**Kick-off: bench power supply for gel electrophoresis**

Teaching and small research labs run one or two lidded gel tanks at a time. They need a supply that students can set without help and that needs no upkeep. We plan 2,000 a year. Factory cost should stay under $160 and tooling under $60,000.

**Output**
- Regulated, floating DC from 25 V or lower to at least 220 V, in steps of 15 V or finer.
- Two tanks draw up to 1.1 A together when a run starts, and more as the buffer warms. Supply at least 1.1 A at every setting, all day, in rooms from 0 to 40 °C.
- A current limit that can be set down to 50 mA.
- A readout of the actual volts or milliamps.
- Below 60 V within 5 s of switching off.

**Connections**
- 115 V ±10%, 60 Hz, from a NEMA 5-15 outlet. The cord is at least 1.5 m long and holds a pull of 100 N.
- Two tanks, each with a pair of shrouded 4 mm plugs 19.05 mm apart and 19 mm long.
- The lab's own timer, on a 3.5 mm mono plug 14 mm long. It closes a plain contact when time is up; the output must then stop and stay off.

**On the bench**
- At most 300 mm wide, 230 mm deep and 110 mm high, cord and leads apart.
- At most 6.5 kg, as it is carried between benches.
- Set and read by someone standing, in gloves: 20 mm clear from anything that is turned to the next control or plug.
- Buffer gets splashed on the front and top. It is wiped with water or ethanol.
- Silent, with no filter to clean.

It will be submitted to IEC 61010-1. Processes and suppliers are open.

## Design

The output comes first. The brief asks for 1.1 A and warns that warm buffer draws more. Conductivity rises by about 2% per degree, so a run that warms by 9 °C wants 1.3 A. I also take 250 V as the top, which makes 250 × 1.3 = 325 W at the sockets. A rectifier takes its current in peaks, so I allow 480 VA from the line, or 4.2 A at 115 V. That suits an ordinary outlet; the breaker is rated 5 A.

**Getting from 115 V to a floating 20 to 250 V**

The simplest regulator is linear. To hold 220 V on low mains its reservoir must sit near 300 V on normal mains. At 25 V and 1.1 A it would burn (300 − 25) × 1.1 = 300 W, which no silent box of this size can shed. The regulator has to switch.

It could switch straight off the mains and save most of the iron. That puts the safety barrier inside a high-frequency transformer of our own design, with its approval work spread over only 2,000 units a year. The mass limit leaves room for a 60 Hz transformer, and the cost aim favours one on a standard lamination. So a transformer isolates, a bridge charges a reservoir, and a step-down stage regulates. Its switch and control are ordinary board parts.

I take scrapless EI-125 sheets of grain-oriented steel with a 31.75 mm tongue, stacked 70 mm. With 153 primary turns the flux at 60 Hz is 115 / (4.44 × 60 × 153 × 0.00222) = 1.27 T over the gross section. A 50 mm stack would need 214 turns for the same flux. At 17 turns a layer that makes 13 layers of 1.25 mm, or 16 mm, in a chamber 13.6 mm deep. A 90 mm stack would add 0.9 kg and break the mass limit. The chosen core weighs about 3.2 kg.

The secondary has 364 turns: 115 × 364 / 153 = 274 V, or 387 V at the peak. The wires are 1.18 and 0.75 mm, which puts both near 3.8 A/mm². They lie in separate chambers of a glass-filled nylon bobbin, one above the other, so a divider stands between mains and output. A 12-turn winding over the secondary feeds the meter and control board. A thermal fuse lies on the primary under the wrap.

**Where the heat goes**

A fan would make noise and draw in dust and buffer mist, so air must move by itself. It enters through 22 floor slots under the power board and leaves through 19 in the rear wall. That is about 670 mm² in but only 515 mm² out, as two labels cover one wall slot and half of two more. The coil is the larger source, at about 30 W by estimate. Its end stands out behind the core by some 16 mm. I could keep it inside and move the wall back, for much the same overall depth. Instead the coil end passes through a window in the wall into a drawn steel bell, which stands 17 mm proud and gives its heat to the room. The bell is 1 mm steel and is drawn, since a folded box would leave open corners over a live winding. It may reach 90 °C at full load in a hot room, too hot to touch, so a guard of glass-filled nylon stands 11 mm behind it. Air rises through slots in the guard's underside and top, which at 5 mm are too narrow for a finger. By estimate the bell gives the guard 8 W/m² for each degree between them, and the guard gives the room 10. In a room at 40 °C it then settles near 40 + 50 × 8 / 18 = 62 °C, and nylon that warm can be touched briefly. The rectifier bolts to the floor, which serves as its heat sink.

**A slope that buffer lands on**

For a standing user I lay the control face back, 28° from the bench. A vertical front would stay drier but would have to be read from above. The price of the slope is that every opening must be shut. The rockers sit on gaskets, the selector and potentiometer have sealed bushes, and one red polycarbonate window is stuck over the display and both lamps. Each socket has a gasket, as its head alone would only cover the hole. The cover laps 14 mm over the panel like a roof tile. Both sheets run 4 mm past the chassis ends, under the rims of the end caps, to let a spill drip off outside the chassis. Narrow upright ribs in the caps bear up the sheets' ends. A ledge would catch that water and could lead it inside, while the ribs let it run down and end 2 mm short of the chassis.

Twenty-four positions on one knob would be crowded. I use a 12-position selector at 30° and a range rocker: 20 to 130 V, then 140 to 250 V, always 10 V apart. The selector only sets a reference, so it carries no power. A potentiometer sets the current limit from 30 mA to 1.3 A over 300°. Knobs are 25 mm across. The two rockers near them stand 25 mm from a knob's edge, and the nearest socket a little more.

**A case for 2,000 a year**

A moulded case would take a large tool and would still need metal inside for earthing and for 4 kg of transformer. Folded sheet needs almost no tooling. The chassis is 1.5 mm steel: floor, rear wall, front lip and end flanges in one piece. It is turret-punched because one slot tool makes all 41 vents, and each slot is as wide as the sheet is thick. The cover is 1.2 mm steel, laser cut with two bends. The panel is 1.5 mm 5052 aluminium, which takes the bend, and its scale ticks are engraved 0.3 mm deep so that ethanol can't wipe them off. Of the case, only the end caps, which the hands hold, and the bell's guard are moulded. The caps are flame-retardant ABS, 8.5 mm deep with 3 mm walls; the guard is 26 mm deep with 2 mm walls. All have a straight pull, so the three tools stay small.

Controls, sockets, breaker, jack, cord and fasteners are bought. The breaker hangs on a small steel bracket behind the wall, so that only its button and neck end show. The timer jack sits in a nylon shoulder washer, isolated from the case. Its signal sets a latch on the meter board, which only switching off clears.

**Putting it together**

Clinch nuts and feet go into the chassis first. The bobbin is wound, wrapped, laced with its sheets and varnished, then bolted with the bell to the wall by four long screws. The guard goes over the bell on four screws of its own. Earth screws, breaker, jack and cord follow, then rectifier and power board. The front panel is built aside with everything it carries, connected earth first, and screwed on. Cover and end caps close the case; the caps' screws go in from outside. The meter is checked against a load before closing, and earth bond and insulation after.

**Check against the brief**

- Voltage: the 24 settings, 20 to 250 V in 10 V steps, meet the 25 to 220 V and the 15 V step asked. How well each is held is to be tested.
- Current: sized for 1.3 A. On 10% low mains I estimate that the reservoir stays just over 260 V, which is thin. The line current then rises to about 4.2 / 0.9 = 4.7 A, close to the breaker's 5 A. A thermal breaker also trips sooner in a hot case. Both must be worked out, then tested, with more secondary turns or a larger breaker if they fall short.
- Current limit: designed to go down to 30 mA; to be tested.
- Readout: met, volts or milliamps by a rocker, on four 14.2 mm digits.
- Set without help: not shown, as the scales' figures and the controls' names aren't in the model yet. They must be engraved like the ticks, then tried by students.
- Under 60 V in 5 s: estimated at 3.4 s, to be tested.
- All day at 40 °C: to be tested. I estimate the coil at up to 123 °C, not counting what the bell's guard adds, and the hottest board copper near 129 °C, which leaves the board little margin. FR4 stands about 130 °C, so that copper must be widened, and the coil's heat with the guard worked out against its 145 °C fuse.
- Mains: plug and 1.8 m cord met (1.5 m asked); the 100 N pull is to be tested.
- Tank leads: the 19.05 mm pitch and the 4.06 mm bore, 19 mm deep, are met at all four sockets. The groove for the shroud is 20 mm deep, as one of 16 mm would leave a plug with a 19 mm shroud standing 3 mm out. The fit is to be tested with the labs' leads.
- Timer: the 14 mm plug fits; the stop is to be tested. The jack's isolation from the 250 V output isn't shown and must be worked out on the meter board.
- Size: met, 268 × 214 × 97 mm including the bell's guard, within 300 × 230 × 110 mm.
- Mass: met, 5.90 kg against 6.5 kg.
- Glove room: met, 25 mm against 20 mm, and still 20 mm to a plug 24 mm wide.
- Splashes and wiping: to be tested, first at the sockets' gaskets and in the caps, where water runs off the sheets.
- Silent, no filter: there is no fan or filter; the transformer's hum is to be tested, and the capacitors' life without upkeep worked out.
- IEC 61010-1: to be tested. The guard over the hot bell is estimated at 62 °C. The coil may run warmer behind it, so the heat test must include it.
- Cost and tooling: not costed. Quotes must cover the bobbin's mould and the bell's drawing die too, against $160 and $60,000. The standard lamination, folded sheet, small moulds and bought controls serve them.

Other points stay open. The reservoir takes about 80 s to fall below 60 V, so whoever opens the case must wait two minutes. As it opens only with a screwdriver, I rely on a warning: a label beside the cover's rear screw will say to unplug the supply and wait that long. If the test house refuses it, the power board needs a faster bleed. The bare path over the bobbin's divider is only about 5 mm, so each winding is taped over and up the divider, and a creepage sum to IEC 61010-1 and the insulation test must prove it. On a 50 Hz supply the iron would run at 1.52 T, and near 1.7 T on high mains, so I don't offer that rating. For the step-down stage I specify a coupler from a selected gain class, as with any other it may not reach 1.3 A.

design.py (build123d, millimetres) builds the pieces and their assembly, and ends with product, the parts list, where each made piece names the folder of its shop programs. Its other words: bodies: what moves as one, the first standing still; joins: how the copies of a body hold; joints: a tree, each at 0 in the pose drawn; holds_by: the pair that keeps a setting, or hand, or load; stops: copies that meet at the end of a range; followers: pushed along until they touch; springs: their two ends; order: each copy with the way it comes from, and how far; show: about six seconds of the product at work; bends: pressed aside as the other moves; yearly: how many are made in a year; spec: the ratings, loads, sizes and flows of such a product; harnesses: wires and cables with their ends, holds and runs, cut to length. Part 1 of 2:

FILE: design.py
"""Electrophoresis power supply, 20 to 250 V DC at up to 1.3 A: a transformer, a regulator with a settable current limit and a meter in a sheet case."""
from collections import namedtuple
from math import cos, radians, sin, tan

from build123d import *


# Ratings: 325 W at the sockets draw the 480 of the rating plate from the line, as 115 V x 4.2 A
MAINS_V, LINE_W, OUTPUT_V, LEAST_A, OUTPUT_A, SECONDARY_A = 115, 480, 250, 0.03, 1.3, 1.7
MAINS_A = round(LINE_W / MAINS_V, 1)

# Case: the rear wall's outside is y = 0, and the controls face +y
SHEET, COVER_T, BEND = 1.5, 1.2, 1.2  # the slotted wall bears a pull of 100 N on the cord
HALF, FOOT_H, TOP = 125.5, 8, 93
FLOOR = FOOT_H + SHEET
WALL_TOP, LIP_TOP = 85, 26
DEPTH, BROW_Y, SLOPE = 180, 70, 28  # depth and slope of the front
ROUND = 6.5  # inside radius of the cover's and the panel's bends
SIDE_LAP = 4  # cover and panel reach under the caps' rims, so that a spill drips off outside the chassis
FLANGE_H, RELIEF = 16, 1.5  # end flanges
FLANGE_Y, TAB_Z = (32, DEPTH - 32), 70.5
CAP_SCREWS = [(40, 18), (DEPTH - 40, 18), (10, 77.5)]  # y, z
FEET = [(x, y) for x in (-110, 110) for y in (12, FLANGE_Y[1])]
M3_CLEAR, M4_CLEAR, CLINCH_HOLE = 3.4, 4.3, 4.2
EDGE_BREAK = 0.2  # on the cut edges that a hand meets

# Rear wall
PORT_X, CORD_Z = -37.5, 29.5
VENT, VENT_Z, VENT_ROW, VENT_PITCH, VENT_SHIFT = (20.5, 1.5), 19, 10.5, 31.3, 5.3
JACK_Z = VENT_Z + 3 * VENT_ROW
VENTS = [(PORT_X + side * ((k + 0.5) * VENT_PITCH + row % 2 * VENT_SHIFT), VENT_Z + row * VENT_ROW)
         for row in range(5) for side in (-1, 1) for k in (0, 1) if (row, side, k) != (1, -1, 1)]
BREAKER_X, BREAKER_Z, BREAKER_HOLE, BREAKER_TRAVEL = -79.5, 27.5, 9, 4
JACK_HOLE, CORD_HOLE, CORD_FLATS, CORD_D = 7.5, 12, 10.8, 6.5
COVER_SCREW, COVER_NUT_HOLE = (-1, 74.5), 4.75
LABEL, SERIAL_LABEL, LABEL_R, LABEL_T = (31.5, 10.5), (26, 11), 1.5, 0.1

# Floor
EARTH_SCREWS = [(-53.5, 8), (-108, 62)]  # the cord's own; the second bonds panel, cover, bell and core
BRACKET_T, BRACKET_W, BRACKET_Y, BRACKET_END, BRACKET_TOP, NECK_HOLE = 2, 26, 4, 32, 36, 8.2
BRACKET_SCREWS = [(BREAKER_X + dx, 20) for dx in (-6.5, 6.5)]
RECTIFIER_AT = (50, 110)  # the floor is its heat sink
BRIDGE, FLOOR_BRIDGE, WALL_BRIDGES = (20, 4, 3), (-58, 68), [(x, 77) for x in (-50, -88)]  # for cable ties
BRIDGES = [Plane((*FLOOR_BRIDGE, FLOOR)), *(Plane((x, SHEET, z), x_dir=(1, 0, 0), z_dir=(0, 1, 0)) for x, z in WALL_BRIDGES)]

# Transformer: EI-125, its tongue upright
TONGUE, STACK, CORE_HOLE = 31.75, 70, 5.6
LEG = TONGUE / 2
CORE_W, CORE_H, WINDOW_H = 6 * LEG, 5 * LEG, 3 * LEG
BOLTS = [(sx * 2.5 * LEG, sz * 2 * LEG) for sx in (-1, 1) for sz in (-1, 1)]
BELL, BELL_T, BELL_PROUD, BELL_FLANGE = (71, 56), 1, 17, (94, 76.5)
BELL_CORNER, BELL_EDGE, BELL_ROOT, BOLT_HOLE = 7, 5, 2, 5
BELL_WINDOW, BELL_WINDOW_R = (75.5, 60.5), 9
EAR_AT, EAR_W = (-51.5, 22), 14  # for the bell's earth tab
GUARD, GUARD_T, GUARD_H, GUARD_R = (100, 80), 2, 26, 8  # keeps hands off the hot bell
GUARD_BOSS, GUARD_BORE, GUARD_HOLES = 11, 7, [(sx * 44, sz * 13.5) for sx in (-1, 1) for sz in (-1, 1)]
GUARD_SLOT = [(-2.5, 0), (2.5, 0), (2.2, 18), (-2.2, 18)]  # wider at the rim, for draft
CORE_X, CORE_Y, CORE_Z = 72.5, SHEET + BELL_T + STACK / 2, FLOOR + CORE_H / 2
BOBBIN_H, BOBBIN_PLAY, TUBE_WALL, CHEEK, DIVIDER, CHAMBER_R = 47.4, 0.15, 1.5, 1.4, 2, 0.7
BUILD, WRAP_T, PRIMARY_H, METER_H = 13.6, 0.25, 21.3, 10
MAINS_LEADS_Y, SECONDARY_LEADS, METER_LEADS = STACK / 2 + 6, (3, -6), (-11, -18)  # from the coil's middle
FUSE, FUSE_X, FUSE_LEAD = (8.3, 7.5, 3.4), -10, 7
FUSE_RISE, MAINS_LEADS_RISE = 15, 6  # above the divider
PRIMARY_BUILD, SECONDARY_BUILD, METER_BUILD = 11.7, 11.8, 0.8  # 9 and 14 layers, each winding taped over and up the divider
NOSE = PRIMARY_BUILD + FUSE[2] - BUILD  # in front the wrap goes over the thermal fuse, clear of the bobbin's gate
SECONDARY_H = BOBBIN_H - 2 * CHEEK - DIVIDER - PRIMARY_H
SECONDARY_Z, PRIMARY_Z = CHEEK - BOBBIN_H / 2, BOBBIN_H / 2 - CHEEK - PRIMARY_H
PRIMARY_TURNS, SECONDARY_TURNS, METER_TURNS = 153, 364, 12  # the reservoir stays over 260 V at full load on 10% low mains
DRAFT = 0.6

# Cover
HEM_Z, NOTCH_W, NOTCH_TOP, TONGUE_Z = 68, 9.6, 86, 78.4
COVER_TAB = (-72, 44)  # earth

# End caps
CAP_T, CAP_WALL, CAP_PROUD, CAP_BOTTOM, CAP_R, CAP_EDGE = 8.5, 3, 3.5, 5, 8, 1.2
RIB_T, RIB_H, RIB_PLAY, RIB_END, BOSS_D, CAP_ROOT, CAP_BORE, CAP_SEAT = 1.7, 6, 0.2, 2, 11.5, 0.8, 7.5, 2.5
COVER_RIBS, PANEL_RIBS = (22, 41, 60), (15, 55, 95)  # in y, and up the slope

# Front panel: u runs to the user's right, v up the slope
PANEL_T, APRON_Z = 1.5, 9
COS, SIN = cos(radians(SLOPE)), sin(radians(SLOPE))
KNEE_Z = TOP - (DEPTH - BROW_Y) * SIN / COS - COVER_T / COS
PANEL = Plane((0, DEPTH, KNEE_Z), x_dir=(-1, 0, 0), z_dir=(0, SIN, COS))
PANEL_TOP, LAP_V = 110, 96
LAP_SCREWS, PANEL_STUD = [(u, 103) for u in (-75, 75)], (108, 102)
APRON_SCREWS = [(x, 18) for x in (-75, 75)]
SOCKET_U, SOCKET_PITCH, SOCKET_V, SOCKET_HOLE = -108, 19.05, (36, 62), 12.2
RED_SOCKETS, BLACK_SOCKETS = ([(SOCKET_U + k * SOCKET_PITCH, v) for v in SOCKET_V] for k in (0, 1))
SELECTOR, SELECTOR_HOLE, SELECTOR_FLATS, SETTINGS, STEP = (-44, 62), 9.7, 8.7, 12, 30  # 25 of finger room round each knob
LIMITER, LIMITER_TURN = (4, 24), 300  # the potentiometer that sets the current limit
TICK_R, TICK_W, TICK_DEPTH = (14, 18), 0.3, 0.3
ROCKER_L, ROCKER_W, POWER_W, ROCKER_TILT, ROCKER_DEPTH, TAB_PITCH = 19.2, 13, 22, 10, 12, 7
GASKET_T, GASKET_GAP = 0.8, 0.65  # under each rocker's bezel and each socket's head, free and squeezed
DISPLAY_AT, ROCKER_V, POWER_AT = (34, 70), 17, (106, 54)
RANGE_AT, CHOICE_AT = (SELECTOR[0], ROCKER_V), (52, ROCKER_V)
DIGITS = [(DISPLAY_AT[0] + (k - 1.5) * 13.5, DISPLAY_AT[1]) for k in range(4)]
LAMPS = [(DISPLAY_AT[0] + 32, DISPLAY_AT[1] + v) for v in (4.5, -4.5)]
DISPLAY_CUT, LAMP_HOLE = (54, 17), 3.5
FILTER, FILTER_T, FILTER_AT = (72, 26), 0.5, (DISPLAY_AT[0] + 3, DISPLAY_AT[1])  # the window seals all three holes from the front

# Meter board, in u and v
BOARD_T, BOARD_R, METER_BOARD, METER_AT, METER_DEPTH = 1.6, 2, (160, 52), (8, SELECTOR[1]), 12
METER_POSTS = [(u, v) for u in (-30, 84) for v in (40, 84)]
METER_HOLES = [(u - METER_AT[0], v - METER_AT[1]) for u, v in METER_POSTS]

# Power board
POWER_BOARD, POWER_CENTRE, STANDOFF_H = (55, 150), (-6, 78), 10
POWER_HOLES = [(a, b) for a in (-21, 21) for b in (-70.5, 70.5)]
FLOOR_VENTS = [(POWER_CENTRE[0] + side * VENT_PITCH / 2, POWER_CENTRE[1] + row * VENT_ROW) for row in range(-5, 6) for side in (-1, 1)]

UP = (Align.CENTER, Align.CENTER, Align.MIN)
DOWN = (Align.CENTER, Align.CENTER, Align.MAX)


def shifted(origin, points):
    return [(origin[0] + a, origin[1] + b) for a, b in points]


def slope_point(v, height=0):
    """y and z of the place v up the slope, height above the panel's face."""
    return DEPTH - v * COS + height * SIN, KNEE_Z + v * SIN + height * COS


def bent_section(outside, radius, thickness):
    """Section of a bent sheet, whose metal lies left of its outside line."""
    with BuildSketch() as section:
        with BuildLine():
            FilletPolyline(*outside, radius=radius + thickness)
            offset(amount=thickness, side=Side.LEFT)
        make_face()
    return section.sketch


# Sheet metal

def make_chassis():
    lip_y, root = DEPTH - PANEL_T, HALF - BEND - SHEET
    with BuildPart() as chassis:
        with BuildSketch(Plane.YZ):
            add(bent_section([(0, WALL_TOP), (0, FOOT_H), (lip_y, FOOT_H), (lip_y, LIP_TOP)], BEND, SHEET))
        extrude(amount=HALF)
        # end flange on the floor and tab on the wall, between their reliefs
        with BuildSketch(Plane.XY.offset(FOOT_H)):
            with Locations((root, FLANGE_Y[0])):
                Rectangle(HALF - root, FLANGE_Y[1] - FLANGE_Y[0], align=Align.MIN)
            with Locations((HALF, FLANGE_Y[0] - RELIEF / 2), (HALF, FLANGE_Y[1] + RELIEF / 2)):
                SlotOverall(2 * (HALF - root + RELIEF), RELIEF)
        extrude(amount=SHEET, mode=Mode.SUBTRACT)
        with BuildSketch(Plane.XZ):
            with Locations((root, TAB_Z)):
                Rectangle(HALF - root, WALL_TOP - TAB_Z, align=Align.MIN)
            with Locations((HALF, TAB_Z - RELIEF / 2)):
                SlotOverall(2 * (HALF - root + RELIEF), RELIEF)
        extrude(amount=-SHEET, mode=Mode.SUBTRACT)
        flange = bent_section([(root - RELIEF, 0), (HALF, 0), (HALF, FLANGE_H)], BEND, SHEET)
        with BuildSketch(Plane.XZ.offset(-FLANGE_Y[1])):
            with Locations((0, FOOT_H)):
                add(flange)
        extrude(amount=FLANGE_Y[1] - FLANGE_Y[0])
        with BuildSketch(Plane.XY.offset(TAB_Z)):
            add(flange)
        extrude(amount=WALL_TOP - TAB_Z)
        with BuildSketch(Plane.YZ.offset(HALF)):
            with Locations(CAP_SCREWS):
                Circle(CLINCH_HOLE / 2)
        extrude(amount=-SHEET, mode=Mode.SUBTRACT)
        mirror(about=Plane.YZ)
        # rear wall
        with BuildSketch(Plane.XZ):
            with Locations(VENTS):
                SlotOverall(*VENT)
        extrude(amount=-SHEET, mode=Mode.SUBTRACT)
        chamfer(chassis.edges(Select.LAST).group_by(Axis.Y)[0], EDGE_BREAK)
        with BuildSketch(Plane.XZ):
            with Locations((CORE_X, CORE_Z)):
                RectangleRounded(*BELL_WINDOW, BELL_WINDOW_R)
                with Locations(BOLTS):
                    Circle(BOLT_HOLE / 2)
            with Locations((BREAKER_X, BREAKER_Z)):
                Circle(BREAKER_HOLE / 2)
            with Locations(shifted((CORE_X, CORE_Z), GUARD_HOLES)):
                Circle(CLINCH_HOLE / 2)
            with Locations((PORT_X, JACK_Z)):
                Circle(JACK_HOLE / 2)
            with Locations((PORT_X, CORD_Z)):
                add(flatted(CORD_HOLE, CORD_FLATS))
            with Locations(COVER_SCREW):
                Circle(COVER_NUT_HOLE / 2)
        extrude(amount=-SHEET, mode=Mode.SUBTRACT)
        # lip
        with BuildSketch(Plane.XZ.offset(-lip_y)):
            with Locations(APRON_SCREWS):
                Circle(CLINCH_HOLE / 2)
        extrude(amount=SHEET, mode=Mode.SUBTRACT)
        # floor
        with BuildSketch(Plane.XY.offset(FOOT_H)):
            with Locations(shifted(POWER_CENTRE, POWER_HOLES) + BRACKET_SCREWS):
                Circle(M3_CLEAR / 2)
            with Locations(*EARTH_SCREWS, RECTIFIER_AT):
                Circle(M4_CLEAR / 2)
            with Locations(FLOOR_VENTS):  # air comes in under the power board
                SlotOverall(*VENT)
            with Locations(FEET):
                Circle(CLINCH_HOLE / 2)
        extrude(amount=SHEET, mode=Mode.SUBTRACT)
        # tie bridges; those of the wall lie behind the cover's hem
        length, width, rise = BRIDGE
        with BuildSketch(*BRIDGES):
            Rectangle(length, width)
        extrude(amount=-SHEET, mode=Mode.SUBTRACT)
        ramp = [(-length / 2, 0), (rise - length / 2, rise), (length / 2 - rise, rise), (length / 2, 0)]
        with BuildSketch(*[Plane(seat.origin, seat.x_dir, -seat.y_dir) for seat in BRIDGES]):
            Polygon(*[(x, z - SHEET) for x, z in ramp], *ramp[::-1], align=None)
        extrude(amount=width / 2, both=True)
    return chassis.part


def flatted(d, across):
    with BuildSketch() as shape:
        Circle(d / 2)
        Rectangle(across, d, mode=Mode.INTERSECT)
    return shape.sketch


def make_cover():
    left, right = CORE_X + BOLTS[0][0], CORE_X + BOLTS[-1][0]
    with BuildPart() as cover:
        with BuildSketch(Plane.YZ):
            add(bent_section([slope_point(LAP_V, COVER_T), (BROW_Y, TOP), (-COVER_T, TOP), (-COVER_T, HEM_Z)], ROUND, COVER_T))
        extrude(amount=HALF + SIDE_LAP, both=True)
        with BuildSketch(Plane.XZ):  # notch round the bell and its upper screws
            with Locations((left, HEM_Z), (right, HEM_Z)):
                SlotOverall(2 * (NOTCH_TOP - HEM_Z), NOTCH_W, rotation=90)
            with Locations((CORE_X, HEM_Z)):
                Rectangle(right - left, 2 * (TONGUE_Z - HEM_Z))
            with Locations(COVER_SCREW):
                Circle(M4_CLEAR / 2)
        extrude(amount=2 * COVER_T, both=True, mode=Mode.SUBTRACT)
        hem = cover.edges().filter_by(Axis.X).group_by(Axis.Y)[0].filter_by_position(Axis.Z, HEM_Z - 1, TONGUE_Z + 1)
        chamfer(hem + cover.edges().group_by(Axis.Y)[-1], EDGE_BREAK)
        with BuildSketch(PANEL):  # front screws
            with Locations(LAP_SCREWS):
                Circle(M4_CLEAR / 2)
        extrude(amount=COVER_T, mode=Mode.SUBTRACT)
    return cover.part


def panel_holes():
    """The cut-outs of the sloping face, in u and v."""
    with BuildSketch() as holes:
        for d, places in ((SOCKET_HOLE, RED_SOCKETS + BLACK_SOCKETS), (CLINCH_HOLE, LAP_SCREWS + METER_POSTS), (4, [PANEL_STUD]), (LAMP_HOLE, LAMPS)):
            with Locations(places):
                Circle(d / 2)
        with Locations(SELECTOR, LIMITER):
            add(flatted(SELECTOR_HOLE, SELECTOR_FLATS))
        with Locations(RANGE_AT, CHOICE_AT):
            Rectangle(ROCKER_L, ROCKER_W)
        with Locations(POWER_AT):
            Rectangle(POWER_W, ROCKER_L)
        with Locations(DISPLAY_AT):
            RectangleRounded(*DISPLAY_CUT, 1)
    return holes.sketch


TICK_ANGLES = [270 - STEP / 2 - k * STEP for k in range(SETTINGS)]  # each 10 V
LIMITER_START = 90 + LIMITER_TURN / 2
LIMIT_ANGLES = [LIMITER_START - LIMITER_TURN * (k / 10 - LEAST_A) / (OUTPUT_A - LEAST_A) for k in range(1, round(10 * OUTPUT_A) + 1)]  # each 100 mA
TICKS = [Location(knob, angle) for knob, angles in ((SELECTOR, TICK_ANGLES), (LIMITER, LIMIT_ANGLES)) for angle in angles]


def make_front_panel():
    with BuildPart() as panel:
        with BuildSketch(Plane.YZ):
            add(bent_section([(DEPTH, APRON_Z), (DEPTH, KNEE_Z), slope_point(PANEL_TOP)], ROUND, PANEL_T))
        extrude(amount=HALF + SIDE_LAP, both=True)
        with BuildSketch(PANEL):
            add(panel_holes())
        extrude(amount=-PANEL_T, mode=Mode.SUBTRACT)
        with BuildSketch(PANEL):
            with Locations([tick * Pos(sum(TICK_R) / 2, 0) for tick in TICKS]):
                Rectangle(TICK_R[1] - TICK_R[0], TICK_W)
        extrude(amount=-TICK_DEPTH, mode=Mode.SUBTRACT)
        with BuildSketch(Plane.XZ.offset(-DEPTH)):
            with Locations(APRON_SCREWS):
                Circle(M4_CLEAR / 2)
        extrude(amount=PANEL_T, mode=Mode.SUBTRACT)
    return panel.part


def make_breaker_bracket():
    with BuildPart() as bracket:
        with BuildSketch(Plane.YZ.offset(BREAKER_X)):
            add(bent_section([(BRACKET_Y, BRACKET_TOP), (BRACKET_Y, FLOOR), (BRACKET_END, FLOOR)], BRACKET_T, BRACKET_T))
        extrude(amount=BRACKET_W / 2, both=True)
        with BuildSketch(Plane.XZ.offset(-BRACKET_Y)):
            with Locations((BREAKER_X, BREAKER_Z)):
                Circle(NECK_HOLE / 2)
        extrude(amount=-BRACKET_T, mode=Mode.SUBTRACT)
        with BuildSketch(Plane.XY.offset(FLOOR)):
            with Locations(BRACKET_SCREWS):
                Circle(CLINCH_HOLE / 2)
        extrude(amount=BRACKET_T, mode=Mode.SUBTRACT)
    return bracket.part


# End caps

def cap_outline(inset=0):
    rear, top, front = -COVER_T - CAP_PROUD, TOP + CAP_PROUD, DEPTH + CAP_PROUD
    brow = BROW_Y + CAP_PROUD * tan(radians(SLOPE / 2))
    with BuildSketch() as outline:
        Polygon((rear, CAP_BOTTOM), (front, CAP_BOTTOM), (front, top - (front - brow) * SIN / COS), (brow, top), (rear, top), align=None)
        fillet(outline.vertices().group_by(Axis.Y)[0], CAP_R / 2)
        fillet([v for v in outline.vertices() if v.Y > KNEE_Z / 2], CAP_R)
        if inset:
            offset(amount=-inset)
    return outline.sketch


def make_right_cap():
    """A shell that opens toward the case; its sketches are in y and z, and it stands on x = 0."""
    hollow = CAP_T - CAP_WALL
    with BuildPart() as cap:
        with BuildSketch(Plane.YZ):
            add(cap_outline())
        extrude(amount=CAP_T, taper=1.5)
        fillet(cap.faces().sort_by(Axis.X)[-1].edges(), CAP_EDGE)
        with BuildSketch(Plane.YZ):
            add(cap_outline(CAP_WALL))
        extrude(amount=hollow, taper=1, mode=Mode.SUBTRACT)
        with BuildSketch(Plane.YZ.offset(hollow)):  # bosses
            with Locations(CAP_SCREWS):
                Circle(BOSS_D / 2)
        extrude(amount=-hollow, taper=1)
        with BuildSketch(Plane.YZ.offset(hollow)):  # upright ribs under the cover and the panel; water runs down them, outside the chassis
            with Locations([(y, TOP - COVER_T - RIB_PLAY - RIB_H / 2) for y in COVER_RIBS]):
                Rectangle(RIB_T, RIB_H)
            with Locations([Location(slope_point(v, -PANEL_T - RIB_PLAY - RIB_H / 2), -SLOPE) for v in PANEL_RIBS]):
                Rectangle(RIB_T, RIB_H)
        extrude(amount=RIB_END - hollow, taper=DRAFT)
        fillet(cap.edges().filter_by_position(Axis.X, hollow - 0.001, hollow + 0.001), CAP_ROOT)
        with BuildSketch(Plane.YZ.offset(CAP_T)):  # the screws go in from outside
            with Locations(CAP_SCREWS):
                Circle(CAP_BORE / 2)
        extrude(amount=CAP_SEAT - CAP_T, taper=1, mode=Mode.SUBTRACT)
        fillet(cap.edges(Select.LAST).group_by(Axis.X)[0], CAP_ROOT)
        with BuildSketch(Plane.YZ):
            with Locations(CAP_SCREWS):
                Circle(M3_CLEAR / 2)
        extrude(amount=CAP_SEAT, mode=Mode.SUBTRACT)
    return cap.part


def make_left_cap():
    return mirror(make_right_cap(), Plane.YZ)


# Transformer: the coil's pieces stand on the core's middle

def bell_body(inset):
    """What lies inside the bell's outer skin, or inside a skin so much further in; the flange's outer face is z = 0."""
    with BuildPart() as body:
        with BuildSketch(Plane.XY.offset(-inset)):
            RectangleRounded(BELL[0] - 2 * inset, BELL[1] - 2 * inset, BELL_CORNER - inset)
        extrude(amount=BELL_PROUD + SHEET)
        fillet(body.edges().group_by(Axis.Z)[-1], BELL_EDGE - inset)
        root = body.edges().group_by(Axis.Z)[0]
        with Locations((0, 0, -inset)):
            Box(2 * CORE_W, 2 * CORE_H, 20, align=DOWN)
        fillet([e for e in body.edges() if any((e.center() - r.center()).length < 0.01 for r in root)], BELL_ROOT + inset)
    return body.part


def make_end_bell():
    with BuildPart() as bell:
        add(bell_body(0))
        add(bell_body(BELL_T), mode=Mode.SUBTRACT)
        with BuildSketch():
            RectangleRounded(*BELL_FLANGE, BELL_EDGE)
            with Locations((-BELL_FLANGE[0] / 2, EAR_AT[1])):
                RectangleRounded(2 * EAR_W, EAR_W, BELL_ROOT)
            with Locations(BOLTS):
                Circle(BOLT_HOLE / 2, mode=Mode.SUBTRACT)
        extrude(amount=2 * BELL_PROUD, both=True, mode=Mode.INTERSECT)
    return bell.part


def make_bell_guard():
    """A shell that opens toward the wall; its rim and the ends of its bosses are z = 0."""
    hollow = GUARD_H - GUARD_T
    with BuildPart() as guard:
        with BuildSketch():
            RectangleRounded(*GUARD, GUARD_R)
        extrude(amount=GUARD_H, taper=DRAFT)
        fillet(guard.faces().sort_by(Axis.Z)[-1].edges(), CAP_EDGE)
        with BuildSketch():
            RectangleRounded(GUARD[0] - 2 * GUARD_T, GUARD[1] - 2 * GUARD_T, GUARD_R - GUARD_T)
        extrude(amount=hollow, taper=DRAFT, mode=Mode.SUBTRACT)
        fillet(guard.edges().filter_by_position(Axis.Z, hollow - 0.001, hollow + 0.001), CAP_ROOT)
        with BuildSketch(Plane.XY.offset(hollow)):  # bosses
            with Locations(GUARD_HOLES):
                Circle(GUARD_BOSS / 2)
        extrude(amount=-hollow, taper=DRAFT)
        with BuildSketch(Plane.XY.offset(GUARD_H)):  # the screws go in from outside
            with Locations(GUARD_HOLES):
                Circle(GUARD_BORE / 2)
        extrude(amount=GUARD_T - GUARD_H, taper=DRAFT, mode=Mode.SUBTRACT)
        with BuildSketch():
            with Locations(GUARD_HOLES):
                Circle(M3_CLEAR / 2)
        extrude(amount=GUARD_T, mode=Mode.SUBTRACT)
        with BuildSketch(Plane.XZ):  # air slots below and above, open to the rim for a straight pull
            with GridLocations(12, 0, 6, 1):
                Polygon(*GUARD_SLOT, align=None)
        extrude(amount=GUARD[1], both=True, mode=Mode.SUBTRACT)
    return guard.part


def make_core():
    with BuildPart() as core:  # E and I sheets are laced into the coil from alternate ends; their joints aren't drawn
        with BuildSketch(Plane.XZ):
            Rectangle(CORE_W, CORE_H)
            with GridLocations(TONGUE + LEG, 0, 2, 1):
                Rectangle(LEG, WINDOW_H, mode=Mode.SUBTRACT)
            with Locations(BOLTS):
                Circle(CORE_HOLE / 2, mode=Mode.SUBTRACT)
        extrude(amount=STACK / 2, both=True)
    return core.part


TUBE = (LEG + BOBBIN_PLAY + TUBE_WALL, STACK / 2 + BOBBIN_PLAY + TUBE_WALL)
CROWN = TUBE[1] + TUBE[0] * tan(radians(DRAFT))
FUSE_Y = CROWN + PRIMARY_BUILD + FUSE[2] / 2


def coil_outline(build, nose=0):
    """The bobbin's tube with so much wound on it; front and back are crowned, for draft."""
    x, y = TUBE
    with BuildSketch() as outline:
        Polygon((x, -y), (x, y + nose), (0, CROWN + nose), (-x, y + nose), (-x, -y), (0, -CROWN), align=None)
        fillet([v for v in outline.vertices() if abs(v.X) > 1], TUBE_WALL)
        if build:
            offset(amount=build, kind=Kind.INTERSECTION)
    return outline.sketch


def chamber(z, height):
    """The room for a winding, on one side of the mould's parting."""
    reach = TONGUE + 1
    flare = reach * tan(radians(DRAFT))
    with BuildPart() as room:
        with BuildSketch(Plane.XZ):
            Polygon((0, z), (reach, z - flare), (reach, z + height + flare), (0, z + height), align=None)
        extrude(amount=STACK, both=True)
        with BuildSketch():
            add(coil_outline(0))
        extrude(amount=BOBBIN_H, both=True, mode=Mode.SUBTRACT)
        fillet([e for e in room.edges(Select.LAST) if e.bounding_box().size.Z < 1 and e.center().X > 1], CHAMBER_R)
    return room.part


def make_bobbin():
    with BuildPart() as bobbin:
        with BuildSketch():
            add(coil_outline(BUILD))
        extrude(amount=BOBBIN_H / 2, both=True)
        for half in (chamber(SECONDARY_Z, SECONDARY_H), chamber(PRIMARY_Z, PRIMARY_H)):  # two chambers keep the mains apart from the output
            add([half, half.mirror(Plane.YZ)], mode=Mode.SUBTRACT)
        add(bobbin_bore(), mode=Mode.SUBTRACT)
    return bobbin.part


def bobbin_bore():
    with BuildPart() as bore:
        with BuildSketch():
            Rectangle(TONGUE + 2 * BOBBIN_PLAY, STACK + 2 * BOBBIN_PLAY)
        extrude(amount=BOBBIN_H / 2, taper=-DRAFT)
        fillet(bore.edges().filter_by(lambda e: abs(e.center().Z - BOBBIN_H / 4) < 1), 0.3)
        mirror(about=Plane.XY)
    return bore.part


def coil(inner, outer, z, height, nose=0):
    with BuildPart() as room:
        with BuildSketch(Plane.XY.offset(z)):
            add(coil_outline(outer, nose))
            add(coil_outline(inner, nose), mode=Mode.SUBTRACT)
        extrude(amount=height)
        if not inner:  # the first layer lies in the chamber's round corners
            chamfer([e for face in room.faces().filter_by(Plane.XY) for e in face.inner_wires()[0].edges()], CHAMBER_R)
    return room.part


def make_primary_winding():
    return coil(0, PRIMARY_BUILD, PRIMARY_Z, PRIMARY_H)


def make_secondary_winding():
    return coil(0, SECONDARY_BUILD, SECONDARY_Z, SECONDARY_H)


def make_meter_winding():
    return coil(SECONDARY_BUILD, SECONDARY_BUILD + METER_BUILD, SECONDARY_Z, METER_H)


def make_coil_wrap():
    with BuildPart() as wrap:
        add(coil(BUILD, BUILD + WRAP_T, -BOBBIN_H / 2, BOBBIN_H, NOSE))
        with BuildSketch(Plane.YZ.offset(-TUBE[0])):  # where the leads come out
            with Locations((MAINS_LEADS_Y, PRIMARY_Z + MAINS_LEADS_RISE), (FUSE_Y, PRIMARY_Z + FUSE_RISE)):
                SlotOverall(9, 4.5, rotation=90)
        extrude(amount=-CORE_W, mode=Mode.SUBTRACT)
        with BuildSketch(Plane.XZ):
            with Locations(SECONDARY_LEADS, METER_LEADS):
                SlotOverall(11, 6)
        extrude(amount=-CORE_W, mode=Mode.SUBTRACT)
    return wrap.part


# Flat pieces

def plate(size, corner, thickness, holes=()):
    with BuildPart() as flat:
        with BuildSketch():
            RectangleRounded(*size, corner)
            if holes:
                with Locations(holes):
                    Circle(3.2 / 2, mode=Mode.SUBTRACT)
        extrude(amount=thickness)
    return flat.part


def make_power_board():
    return plate(POWER_BOARD, BOARD_R, BOARD_T, POWER_HOLES)


def make_meter_board():
    return plate(METER_BOARD, BOARD_R, BOARD_T, METER_HOLES)


def make_window():
    return plate(FILTER, 2, FILTER_T)


def make_label():
    return plate(LABEL, LABEL_R, LABEL_T)


def make_serial_label():
    return plate(SERIAL_LABEL, 0.5, LABEL_T)


# Bought fasteners

def pan_screw(d, length):
    head_d, head_h = {3: (5.6, 2.4), 3.5: (7, 2.6), 4: (8, 3.1)}[d]
    with BuildPart() as screw:
        Cylinder(head_d / 2, head_h, align=UP)
        fillet(screw.edges().group_by(Axis.Z)[-1], 0.7 * head_h)
        Cylinder(d / 2, length, align=DOWN)
        with BuildSketch(Plane.XZ, Plane.YZ):  # cross recess
            Polygon((-0.55 * d, head_h), (0, head_h - 0.65 * d), (0.55 * d, head_h), align=None)
        extrude(amount=0.12 * d, both=True, mode=Mode.SUBTRACT)
    return screw.part


def hexagon(across, height, bore):
    with BuildPart() as nut:
        with BuildSketch():
            RegularPolygon(across / 2, 6, major_radius=False)
            Circle(bore / 2, mode=Mode.SUBTRACT)
        extrude(amount=height)
    return nut.part


def make_hexagon_screw():
    with BuildPart() as screw:
        with BuildSketch():
            RegularPolygon(5.5 / 2, 6, major_radius=False, rotation=30)
        extrude(amount=2)
        Cylinder(1.5, 6, align=DOWN)
    return screw.part


def sleeve(bore, *steps):
    """A turned shape from (diameter, from z, to z) steps."""
    with BuildPart() as turned:
        for d, low, high in steps:
            with Locations((0, 0, low)):
                Cylinder(d / 2, high - low, align=UP)
        if bore:
            Cylinder(bore / 2, 200, mode=Mode.SUBTRACT)
    return turned.part


def make_standoff():
    with BuildPart() as standoff:
        Cylinder(3.25, STANDOFF_H, align=UP)
        chamfer(standoff.edges().filter_by(GeomType.CIRCLE), 0.44)
        add(hexagon(5.5, STANDOFF_H, 3), rotation=(0, 0, 30), mode=Mode.INTERSECT)
    return standoff.part


FOOT_NUT_L, WASHER_T, M3_WASHER_T, LOCK_T, NUT_T, RING_T = 5, 0.8, 0.5, 0.9, 3.2, 0.8
FOOT_SEAT, FOOT_HOLE = 4, 4.6  # washer and screw squeeze the seat down to a standoff that is flush inside, under the core


def make_foot():
    with BuildPart() as foot:
        Cone(12.5 / 2, 15 / 2, FOOT_H, align=DOWN)
        fillet(foot.edges().group_by(Axis.Z)[0], 1)
        with Locations(Plane.XY.offset(-FOOT_H).rotated((180, 0, 0))):
            CounterBoreHole(FOOT_HOLE / 2, 8 / 2, FOOT_H - FOOT_SEAT)
    return foot.part


EARTH_TAB_H, STUD_TAB_R = 11, 8


def make_earth_tab():
    with BuildPart() as tab:  # takes a 6.3 push-on receptacle
        Box(6.3, 6.3, 0.8, align=UP)
        Box(6.3, 0.8, EARTH_TAB_H, align=UP)
    return tab.part


def make_stud_tab():
    with BuildPart() as tab:  # an eye for the panel's stud, and a blade for a 6.3 push-on receptacle
        with BuildSketch():
            Circle(4)
            Rectangle(STUD_TAB_R, 6.3, align=(Align.MAX, Align.CENTER))
            Circle(M4_CLEAR / 2, mode=Mode.SUBTRACT)
        extrude(amount=RING_T)
        with Locations((-STUD_TAB_R, 0)):
            Box(RING_T, 6.3, EARTH_TAB_H, align=UP)
    return tab.part


def make_panel_standoff():
    with BuildPart() as standoff:  # blind, so that the panel stays shut
        Cylinder(CLINCH_HOLE / 2, METER_DEPTH, align=UP)
        with Locations((0, 0, METER_DEPTH)):
            Hole(1.5, METER_DEPTH / 2)
    return standoff.part


def make_thermal_fuse():
    with BuildPart() as fuse:  # lies on the primary, under the wrap
        Box(*FUSE, align=UP)
        fillet(fuse.edges().filter_by(Axis.Y), 0.5)
        with Locations([(x, (FUSE[1] + FUSE_LEAD) / 2, FUSE[2] / 2) for x in (-2, 2)]):
            Cylinder(0.5, FUSE_LEAD, rotation=(90, 0, 0))
    return fuse.part


RECTIFIER, RECTIFIER_TABS, RECTIFIER_TAB_H = (28.6, 28.6, 7.6), {"plus": (-9, -9), "minus": (9, 9), "ac1": (9, -9), "ac2": (-9, 9)}, 18.5


def make_rectifier():
    with BuildPart() as rectifier:
        Box(*RECTIFIER, align=UP)
        fillet(rectifier.edges().filter_by(Axis.Z), 2)
        with Locations(*RECTIFIER_TABS.values()):
            Box(6.3, 0.8, RECTIFIER_TAB_H, align=UP)
        Hole(5 / 2)
    return rectifier.part


# Bought units: z = 0 is the face that seats on the panel, and +z points out of the case

Spring = namedtuple("Spring", "wire outer coils free fitted")


def coil_spring(spring):
    return sleeve(spring.outer - 2 * spring.wire, (spring.outer, 0, spring.fitted))


def make_strain_relief():
    with BuildPart() as bush:
        with BuildSketch():
            add(flatted(14.5, 13.2))
        extrude(amount=5)
        fillet(bush.edges().group_by(Axis.Z)[-1], 0.8)
        with BuildSketch(Plane.XY.offset(5)):  # seams of the key that locks the cord
            with Locations((0, 4)):
                with GridLocations(CORD_D + 0.6, 0, 2, 1):
                    Rectangle(0.4, 8)
        extrude(amount=-4, mode=Mode.SUBTRACT)
        with BuildSketch():
            add(flatted(CORD_HOLE - 0.2, CORD_FLATS - 0.2))
        extrude(amount=-SHEET - 0.1)
        with BuildSketch(Plane.XY.offset(-SHEET - 0.1)):  # ramps that snap behind the wall
            add(flatted(CORD_HOLE + 1, CORD_FLATS - 0.2))
        extrude(amount=-7, taper=9)
        Cylinder(CORD_D / 2, 30, mode=Mode.SUBTRACT)
    return bush.part


PLUG_L, PLUG_H = 46, 27


def make_plug_body():
    with BuildPart() as body:
        for z, size, r in ((0, (26, PLUG_H), 8), (5, (26, PLUG_H), 8), (26, (13, 11), 4.5), (PLUG_L, (9, 9), 4)):
            with BuildSketch(Plane.XY.offset(z)):
                RectangleRounded(*size, r)
        loft(ruled=True)
    return body.part


def make_plug_pins():
    with BuildPart() as pins:  # NEMA 5-15P
        with Locations((-6.35, 5.2), (6.35, 5.2)):
            Box(1.5, 6.35, 17.5, align=DOWN)
        with Locations((0, -6.7)):
            Cylinder(4.75 / 2, 20.6, align=DOWN)
        fillet(pins.edges().group_by(Axis.Z)[0], 1.9)
    return pins.part


BREAKER_BODY, BREAKER_NECK, NECK_COLLAR, BUTTON_H, BREAKER_TABS, TAB_L = (28, 14, 28), 7, (11, 1.5), 9.3, 9, 8  # behind the wall
BUTTON_R, CATCH_R, CATCH_LAND, CATCH_CONE, GUIDE_R = 3.2, 4.2, 0.3, 1.7, 2.2  # catch and guide pin
BREAKER_ROOM, BREAKER_FLOOR, OVERTRAVEL = (14, 10), -26, 0.3
LATCH_X, LATCH_T, LATCH_W, LATCH_GRIP, LATCH_FOOT = 4.3, 0.5, 6, 0.6, -27.3
BUTTON_FOOT = -BREAKER_NECK - CATCH_LAND - CATCH_CONE
BREAKER_SPRING = Spring(0.8, 6.4, 10, 23, BUTTON_FOOT - BREAKER_FLOOR)


def make_breaker_body():
    with BuildPart() as body:
        Box(*BREAKER_BODY, align=DOWN)
        CounterBoreHole(6.5 / 2, NECK_COLLAR[0] / 2, NECK_COLLAR[1], BREAKER_NECK)
        with Locations((0, 0, BREAKER_FLOOR)):  # floor and ceiling stop the button
            Box(*BREAKER_ROOM, BREAKER_TRAVEL - BREAKER_NECK - BREAKER_FLOOR, align=UP, mode=Mode.SUBTRACT)
        add(make_breaker_latch(), mode=Mode.SUBTRACT)
        with Locations((-BREAKER_TABS, 0, -BREAKER_BODY[2]), (BREAKER_TABS, 0, -BREAKER_BODY[2])):
            Box(0.8, 6.3, TAB_L, align=DOWN)
    return body.part


def make_breaker_button():
    with BuildPart() as button:
        with Locations((0, 0, -BREAKER_NECK)):
            Cylinder(BUTTON_R, BREAKER_NECK + BUTTON_H, align=UP)
            Cylinder(CATCH_R, CATCH_LAND, align=DOWN)
        fillet(button.edges().group_by(Axis.Z)[-1], 0.6)
        with Locations((0, 0, BUTTON_FOOT)):  # the cone bends the latch aside; the pin guides the return spring
            Cone(BUTTON_R, CATCH_R, CATCH_CONE, align=UP)
            Cylinder(GUIDE_R, BREAKER_SPRING.fitted - OVERTRAVEL, align=DOWN)
    return button.part


def make_breaker_latch():
    top = LATCH_T - BREAKER_NECK
    with BuildPart() as latch:  # a bimetal leaf: its lip snaps over the button's catch, and bends off it when hot
        with BuildSketch(Plane.XZ):
            with Locations((LATCH_X, LATCH_FOOT)):
                Rectangle(BREAKER_TABS - LATCH_X, LATCH_T, align=Align.MIN)
                Rectangle(LATCH_T, top - LATCH_FOOT, align=Align.MIN)
            with Locations((LATCH_X, top)):
                Rectangle(LATCH_X - CATCH_R + LATCH_GRIP, LATCH_T, align=Align.MAX)
        extrude(amount=LATCH_W / 2, both=True)
    return latch.part


JACK_BODY, JACK_BUSH, JACK_TAGS, TAG_L = (9, 10.5, 10), 4.5, [(-2.8, 0), (2.8, 0)], 3.5


def make_jack():
    with BuildPart() as jack:  # 3.5 mm mono plug, 14 deep
        Box(*JACK_BODY, align=DOWN)
        Cylinder(3, JACK_BUSH, align=UP)
        with Locations((0, 0, JACK_BUSH)):
            CounterSinkHole(1.8, 2.1, 14, 90)
        with Locations([(x, y, -JACK_BODY[2]) for x, y in JACK_TAGS]):
            Box(1.2, 0.3, TAG_L, align=DOWN)
    return jack.part


# Controls, sockets and lamps of the front panel

PIVOT_Z, ROCKER_BELLY, POWER_POLES, CHANGEOVER_POLES = 1, 2, (-5.5, 5.5), (0,)
STEM_D, STEM_L, PLUNGER_D, PLUNGER_L, PLUNGER_SEAT, PLUNGER_STROKE, BORE_PLAY = 4.6, 8.5, 2.9, 3.8, 6.5, 0.6, 0.05
POWER_SPRING, CHANGEOVER_SPRING = Spring(0.3, 2.8, 7.5, 11, PLUNGER_SEAT), Spring(0.35, 2.8, 8.5, 11, PLUNGER_SEAT)
BLADE_L, BLADE_W, BLADE_T, BLADE_SLOPE = 9, 5.4, 0.5, 15
PLUNGER_REACH = PLUNGER_SEAT + PLUNGER_L - PLUNGER_D / 2
CREST_Z = PIVOT_Z - (PLUNGER_REACH * cos(radians(BLADE_SLOPE + ROCKER_TILT)) + PLUNGER_D / 2) / cos(radians(BLADE_SLOPE))
BLADE_UNDERSIDE = [(x, CREST_Z - BLADE_T - abs(x) * tan(radians(BLADE_SLOPE))) for x in (-BLADE_L / 2, 0, BLADE_L / 2)]


def bezel(width):
    return RectangleRounded(ROCKER_L + 1.8, width + 2, 1)


def rocker_gasket(width):
    with BuildPart() as gasket:
        with BuildSketch(Plane.XY.offset(-GASKET_GAP)):
            add(bezel(width))
            Rectangle(ROCKER_L - 0.3, width - 0.3, mode=Mode.SUBTRACT)
        extrude(amount=GASKET_T)
    return gasket.part


def rocker_housing(width, tabs, poles):
    end, grip = ROCKER_L / 2 - 0.15, GASKET_GAP + PANEL_T
    with BuildPart() as housing:
        with BuildSketch():
            add(bezel(width))
        extrude(amount=2)
        chamfer(housing.edges().group_by(Axis.Z)[-1], 0.5)
        Box(2 * end, width - 0.3, ROCKER_DEPTH, align=DOWN)
        with BuildSketch(Plane.XZ):  # snap wedges
            Polygon((end, 0.1 - grip), (end, -8), (end + 0.7, -grip - 0.6), align=None)
            mirror(about=Plane.YZ)
        extrude(amount=3, both=True)
        with BuildSketch(Plane.XZ):  # the well's floor stops the rocker both ways
            with Locations([Location((0, PIVOT_Z), side * ROCKER_TILT) * Pos(0, -ROCKER_BELLY) for side in (-1, 1)]):
                Rectangle(ROCKER_L, ROCKER_DEPTH, align=(Align.CENTER, Align.MIN))
            Rectangle(ROCKER_L - 2.3, ROCKER_DEPTH, mode=Mode.INTERSECT)
        extrude(amount=(width - 1.7) / 2, both=True, mode=Mode.SUBTRACT)
        with BuildSketch(*[Plane.XZ.offset(-y) for y in poles]):  # a chamber for each pole
            Polygon(*BLADE_UNDERSIDE, (BLADE_L / 2, 0), (-BLADE_L / 2, 0), align=None)
        extrude(amount=BLADE_W / 2, both=True, mode=Mode.SUBTRACT)
        with Locations((0, 0, PIVOT_Z)):
            Cylinder(0.65, width - 0.8, rotation=(90, 0, 0), mode=Mode.SUBTRACT)
        for x, y in tabs:
            with Locations((x, y, -ROCKER_DEPTH)):
                Box(*PUSH_ON_TAB, align=DOWN)
    return housing.part


def rocker(width, poles):
    r = ROCKER_L / 2 - 1.3
    rise = 1.3 + r * tan(radians(ROCKER_TILT))
    with BuildPart() as paddle:
        with BuildSketch(Plane.XZ):
            Circle(r)
            Polygon((0, 1.3), (-r, rise), (-r, -ROCKER_BELLY), (r, -ROCKER_BELLY), (r, rise), align=None, mode=Mode.INTERSECT)
        extrude(amount=width / 2 - 1, both=True)
        Cylinder(0.6, width - 0.9, rotation=(90, 0, 0))
        with Locations([(0, y) for y in poles]):  # a stem for each pole's spring and plunger
            Cylinder(STEM_D / 2, STEM_L, align=DOWN)
            Cylinder(PLUNGER_D / 2 + BORE_PLAY, STEM_L, align=DOWN, mode=Mode.SUBTRACT)
    return paddle.part


def round_plunger(d, length):
    with BuildPart() as plunger:  # greased; its spring bears on z = 0
        with Locations((0, 0, d / 2 - length)):
            Cylinder(d / 2, length - d / 2, align=UP)
            Sphere(d / 2)
    return plunger.part


def make_blade():
    with BuildPart() as blade:
        with BuildSketch(Plane.XZ):
            Polygon(*BLADE_UNDERSIDE, *[(x, z + BLADE_T) for x, z in BLADE_UNDERSIDE[::-1]], align=None)
        extrude(amount=BLADE_W / 2, both=True)
    return blade.part


CHANGEOVER_TABS = [(k * TAB_PITCH, 0) for k in (-1, 0, 1)]
POWER_TABS = [(x, y) for x in (0, TAB_PITCH) for y in POWER_POLES]
PUSH_ON_TAB = (0.8, 4.8, 7.5)
SELECTOR_D, PIN_R, SHAFT_D, SHAFT_L, BUSH_D, ROTOR_D, ROTOR_Z = 18, 7, 6.35, 16, 9.5, 12, -5
LIMITER_D, LIMITER_DEPTH, LIMITER_LUGS = 16, 8.5, [(k * 5, 0) for k in (-1, 0, 1)]


def control_body(d, depth, lugs=()):
    with BuildPart() as body:  # 3/8-32 bush, whose flats key it to the panel
        Cylinder(d / 2, depth, align=DOWN)
        with BuildSketch():
            add(flatted(BUSH_D, SELECTOR_FLATS - 0.2))
        extrude(amount=5)
        Cylinder(SHAFT_D / 2 + 0.05, 10, mode=Mode.SUBTRACT)
        with Locations((0, 0, ROTOR_Z)):
            Cylinder(ROTOR_D / 2 + 0.2, 2.1, mode=Mode.SUBTRACT)
        for x, y in lugs:
            with Locations((x, y, -depth)):
                Box(2.2, 0.5, TAG_L, align=DOWN)
    return body.part


KNOB_D, KNOB_H, KNOB_GAP, SET_SCREW_Z, SET_SCREW_L, SHAFT_FLAT = 25, 17, 0.8, 6.5, 5, 2.4


def make_control_shaft():
    with BuildPart() as shaft:
        with Locations((0, 0, ROTOR_Z)):  # the rotor is shut in by the body
            Cylinder(ROTOR_D / 2, 2)
            Cylinder(SHAFT_D / 2, SHAFT_L - ROTOR_Z, align=UP)
        with Locations((-SHAFT_FLAT - SHAFT_D / 2, 0, SHAFT_L)):  # flat for the set screw
            Box(SHAFT_D, SHAFT_D, 10, align=DOWN, mode=Mode.SUBTRACT)
    return shaft.part


NOTCH_R, DRUM_D, DRUM_H, DETENT_D, DETENT_L, SELECTOR_SPRING = 7.8, 13.6, 6, 4, 3.8, Spring(0.65, 3.9, 8, 12, 9)
DETENT_SEAT = NOTCH_R - DETENT_D / 2 / cos(radians(30)) + DETENT_D / 2 - DETENT_L


def make_selector():
    with BuildPart() as body:
        add(control_body(SELECTOR_D, METER_DEPTH - PANEL_T))
        with BuildSketch(Plane.XY.offset(ROTOR_Z)):  # a notch of 120 degrees for each position
            for angle in TICK_ANGLES[:2]:
                RegularPolygon(NOTCH_R, 6, rotation=angle)
        extrude(amount=DRUM_H / 2 + BORE_PLAY, both=True, mode=Mode.SUBTRACT)
    return body.part


def make_selector_shaft():
    with BuildPart() as shaft:
        add(make_control_shaft())
        with Locations((0, 0, ROTOR_Z)):
            Cylinder(DRUM_D / 2, DRUM_H)
        with Locations((DETENT_SEAT - SELECTOR_SPRING.fitted, 0, ROTOR_Z)):  # a blind bore for the spring and its plunger
            Cylinder(DETENT_D / 2 + BORE_PLAY, DRUM_D, rotation=(0, 90, 0), align=UP, mode=Mode.SUBTRACT)
    return shaft.part


def make_knob():
    with BuildPart() as knob:
        Cylinder(KNOB_D / 2, KNOB_H, align=UP)
        chamfer(knob.edges().group_by(Axis.Z)[-1], 0.6)
        with BuildSketch(Plane.XY.offset(1.5)):
            with PolarLocations(KNOB_D / 2, 60, 3):
                Rectangle(0.5, 0.5, rotation=45)
        extrude(amount=KNOB_H - 4, mode=Mode.SUBTRACT)
        Cylinder(8, 3, align=UP, mode=Mode.SUBTRACT)
        Cylinder(SHAFT_D / 2 + 0.03, 14, align=UP, mode=Mode.SUBTRACT)
        with Locations((0, 0, SET_SCREW_Z)):
            Cylinder(1.5, KNOB_D, rotation=(0, -90, 0), align=UP, mode=Mode.SUBTRACT)
        with Locations((KNOB_D / 2, 0, KNOB_H)):  # pointer line
            Box(0.6 * KNOB_D, 0.8, 0.6, mode=Mode.SUBTRACT)
    return knob.part

def make_set_screw():
    tip = Plane((0, -SHAFT_D / 2, SET_SCREW_Z), z_dir=(0, -1, 0))
    with BuildPart() as screw:
        with Locations(tip):
            Cylinder(1.5, SET_SCREW_L, align=UP)
        with BuildSketch(tip.offset(SET_SCREW_L)):
            RegularPolygon(1.5 / 2, 6, major_radius=False)
        extrude(amount=-SET_SCREW_L / 2, mode=Mode.SUBTRACT)
    return screw.part


SOCKET_L, SOCKET_HEAD, SOCKET_GROOVE = 22.6, 2.5, 20  # the groove takes a shroud of 19


def make_socket_body():
    with BuildPart() as body:  # for a shrouded 4 mm plug
        Cylinder(14.5 / 2, SOCKET_HEAD, align=UP)
        chamfer(body.edges().group_by(Axis.Z)[-1], 0.5)
        Cylinder(6, SOCKET_L, align=DOWN)
        Cylinder(2.1, 3 * SOCKET_L, mode=Mode.SUBTRACT)
        with Locations((0, 0, SOCKET_HEAD - 4)):
            Cylinder(2.5, SOCKET_L, align=DOWN, mode=Mode.SUBTRACT)
        with BuildSketch(Plane.XY.offset(SOCKET_HEAD)):
            Circle(8.6 / 2)
            Circle(6.4 / 2, mode=Mode.SUBTRACT)
        extrude(amount=-SOCKET_GROOVE, mode=Mode.SUBTRACT)
    return body.part


def make_socket_contact():
    with BuildPart() as contact:
        with Locations((0, 0, SOCKET_HEAD - 4)):
            Cylinder(2.5, SOCKET_L + SOCKET_HEAD - 4, align=DOWN)
            Cylinder(2.03, 19, align=DOWN, mode=Mode.SUBTRACT)
        with Locations((0, 0, -SOCKET_L)):
            Box(0.8, 4.8, TAB_L, align=DOWN)
    return contact.part


def make_socket_nut():
    with BuildPart() as nut:  # as it sits on a panel of 2
        with BuildSketch(Plane.XY.offset(-2)):
            RegularPolygon(14 / 2, 6, major_radius=False, rotation=30)
            Circle(12 / 2, mode=Mode.SUBTRACT)
        extrude(amount=-3)
    return nut.part


def make_digit():
    with BuildPart() as digit:  # stands on the board
        Box(12.6, 19, 8, align=UP)
        with BuildSketch(Plane.XY.offset(8)):
            with GridLocations(0, 6.4, 1, 3):
                SlotOverall(5.4, 1.3)
            with GridLocations(6.6, 6.4, 2, 2):
                SlotOverall(5.2, 1.3, rotation=90)
        extrude(amount=-0.2, mode=Mode.SUBTRACT)
    return digit.part


def make_lamp():
    with BuildPart() as lamp:  # stands on its spacer, with its leads 6.5 behind the panel
        Cylinder(2, 5, align=UP)
        Cylinder(1.5, 9.3, align=UP)
        fillet(lamp.edges().group_by(Axis.Z)[-1], 1.4)
    return lamp.part


# Places

def on_wall(x, z, y=0):
    """+z points out of the rear wall."""
    return Location((x, y, z), (90, 0, 0))


def inward(x, z, y=CORE_Y + STACK / 2):
    """+z points to the front, from the core's inner face or another."""
    return Location((x, y, z), (-90, 0, 0))


def under(x, y, z=FOOT_H):
    return Location((x, y, z), (180, 0, 0))


def on_panel(u, v, height=0, turn=0):
    return PANEL.location * Location((u, v, height), (0, 0, turn))


def behind_panel(u, v, depth=PANEL_T):
    return on_panel(u, v, -depth) * Rot(180, 0, 0)


def lift(z):
    return Pos(0, 0, z)


CORE = Pos(CORE_X, CORE_Y, CORE_Z)
COIL = CORE * lift((BOBBIN_H - WINDOW_H) / 2)
CORE_BOLTS = shifted((CORE_X, CORE_Z), BOLTS)
GUARD_POINTS, GUARD_REST = shifted((CORE_X, CORE_Z), GUARD_HOLES), FOOT_NUT_L + M3_WASHER_T - SHEET  # the guard's rim stands clear of the cover's hem
CAP_PLACES = [Location((side * HALF, y, z), (0, -side * 90, 0)) for side in (-1, 1) for y, z in CAP_SCREWS]
POSTS = shifted(POWER_CENTRE, POWER_HOLES)
EARTH_POINTS = [Pos(x, y, FLOOR) for x, y in EARTH_SCREWS]
STUD_TAB = behind_panel(*PANEL_STUD) * lift(LOCK_T)
EARTH_TABS = {"bell": inward(CORE_X + EAR_AT[0], CORE_Z + EAR_AT[1], SHEET + BELL_T) * Rot(0, 0, 90), "cover": under(*COVER_TAB, TOP - COVER_T),
              "core": CORE * Location((-CORE_W / 2, 0, (CORE_H - LEG) / 2), (0, -90, 0))}
FOOT_WASHERS = [under(x, y, FLOOR - FOOT_NUT_L) for x, y in FEET]
PANEL_FIXINGS = [*(inward(x, z, DEPTH) for x, z in APRON_SCREWS), *(on_panel(u, v, COVER_T) for u, v in LAP_SCREWS)]
THERMAL_FUSE = COIL * Location((0, CROWN + PRIMARY_BUILD, PRIMARY_Z + FUSE_RISE), DRAFT) * Plane((FUSE_X, 0, 0), (0, 0, -1), (0, 1, 0)).location
RECTIFIER_SEAT = Pos(*RECTIFIER_AT, FLOOR)
BREAKER = on_wall(BREAKER_X, BREAKER_Z, BRACKET_Y + BRACKET_T)
HANK, HANK_R, HANK_PITCH, HANK_TURNS = (-8, -300), 52, 17, 3
PLUG = Location((HANK[0], HANK[1] + PLUG_L / 2 + 5, PLUG_H / 2), (90, 0, 0))
SOCKETS = RED_SOCKETS + BLACK_SOCKETS
SELECTOR_SEAT, LIMITER_SEAT, JACK = on_panel(*SELECTOR, -PANEL_T), on_panel(*LIMITER, -PANEL_T), on_wall(PORT_X, JACK_Z, SHEET)
SWITCHES = {"power": on_panel(*POWER_AT, GASKET_GAP, 90), "range": on_panel(*RANGE_AT, GASKET_GAP), "meter": on_panel(*CHOICE_AT, GASKET_GAP)}
TIPPED = Location((0, 0, PIVOT_Z), (0, -ROCKER_TILT, 0))
POLES = {name: [place * Pos(0, y) for y in (POWER_POLES if name == "power" else CHANGEOVER_POLES)] for name, place in SWITCHES.items()}
PLUNGER, SELECTOR_SHAFT = TIPPED * lift(-PLUNGER_SEAT), SELECTOR_SEAT * Rot(0, 0, TICK_ANGLES[0])
DETENT = SELECTOR_SHAFT * Location((DETENT_SEAT, 0, ROTOR_Z), (0, -90, 0))
KNOBS = [on_panel(*SELECTOR, KNOB_GAP, TICK_ANGLES[0]), on_panel(*LIMITER, KNOB_GAP, LIMITER_START)]

if __name__ == "__main__":
    screw, core_screw, foot, foot_screw = pan_screw(3, 6), pan_screw(3.5, 80), make_foot(), pan_screw(3, 4)
    shoulder_washer = sleeve(3.6, (8.3, 0, WASHER_T), (4.9, -2, 0))
    lock_washer, earth_nut = sleeve(4.1, (7.6, 0, LOCK_T)), hexagon(7, NUT_T, 4)
    clinch_nut = sleeve(3, (6.3, 0, 1.5), (CLINCH_HOLE, -0.9, 0))
    socket, contact, socket_nut = make_socket_body(), make_socket_contact(), make_socket_nut()
    socket_gasket = sleeve(12, (14.5, -GASKET_GAP, GASKET_T - GASKET_GAP))
    label, m3_washer, lamp = make_label(), sleeve(3.2, (7, 0, M3_WASHER_T)), make_lamp()
    changeover, paddle = rocker_housing(ROCKER_W, CHANGEOVER_TABS, CHANGEOVER_POLES), rocker(ROCKER_W, CHANGEOVER_POLES)
    plunger, blade, bush_nut = round_plunger(PLUNGER_D, PLUNGER_L), make_blade(), hexagon(12.7, 2.4, BUSH_D)
    assembly = Compound(children=[
        Location() * make_chassis(),  # Chassis-1
        Location() * make_cover(),  # Cover-1
        Location() * make_front_panel(),  # Front panel-1
        Pos(-HALF, 0, 0) * make_left_cap(),  # Left cap-1
        Pos(HALF, 0, 0) * make_right_cap(),  # Right cap-1
        *[place * Rot(180, 0, 0) * lift(CAP_SEAT) * screw for place in CAP_PLACES],  # Cap screw
        *[under(x, y, FLOOR) * sleeve(3, (CLINCH_HOLE, 0, FOOT_NUT_L)) for x, y in FEET],  # Foot standoff
        *[Pos(x, y, FOOT_H) * foot for x, y in FEET],  # Foot
        *[place * m3_washer for place in FOOT_WASHERS],  # Foot washer
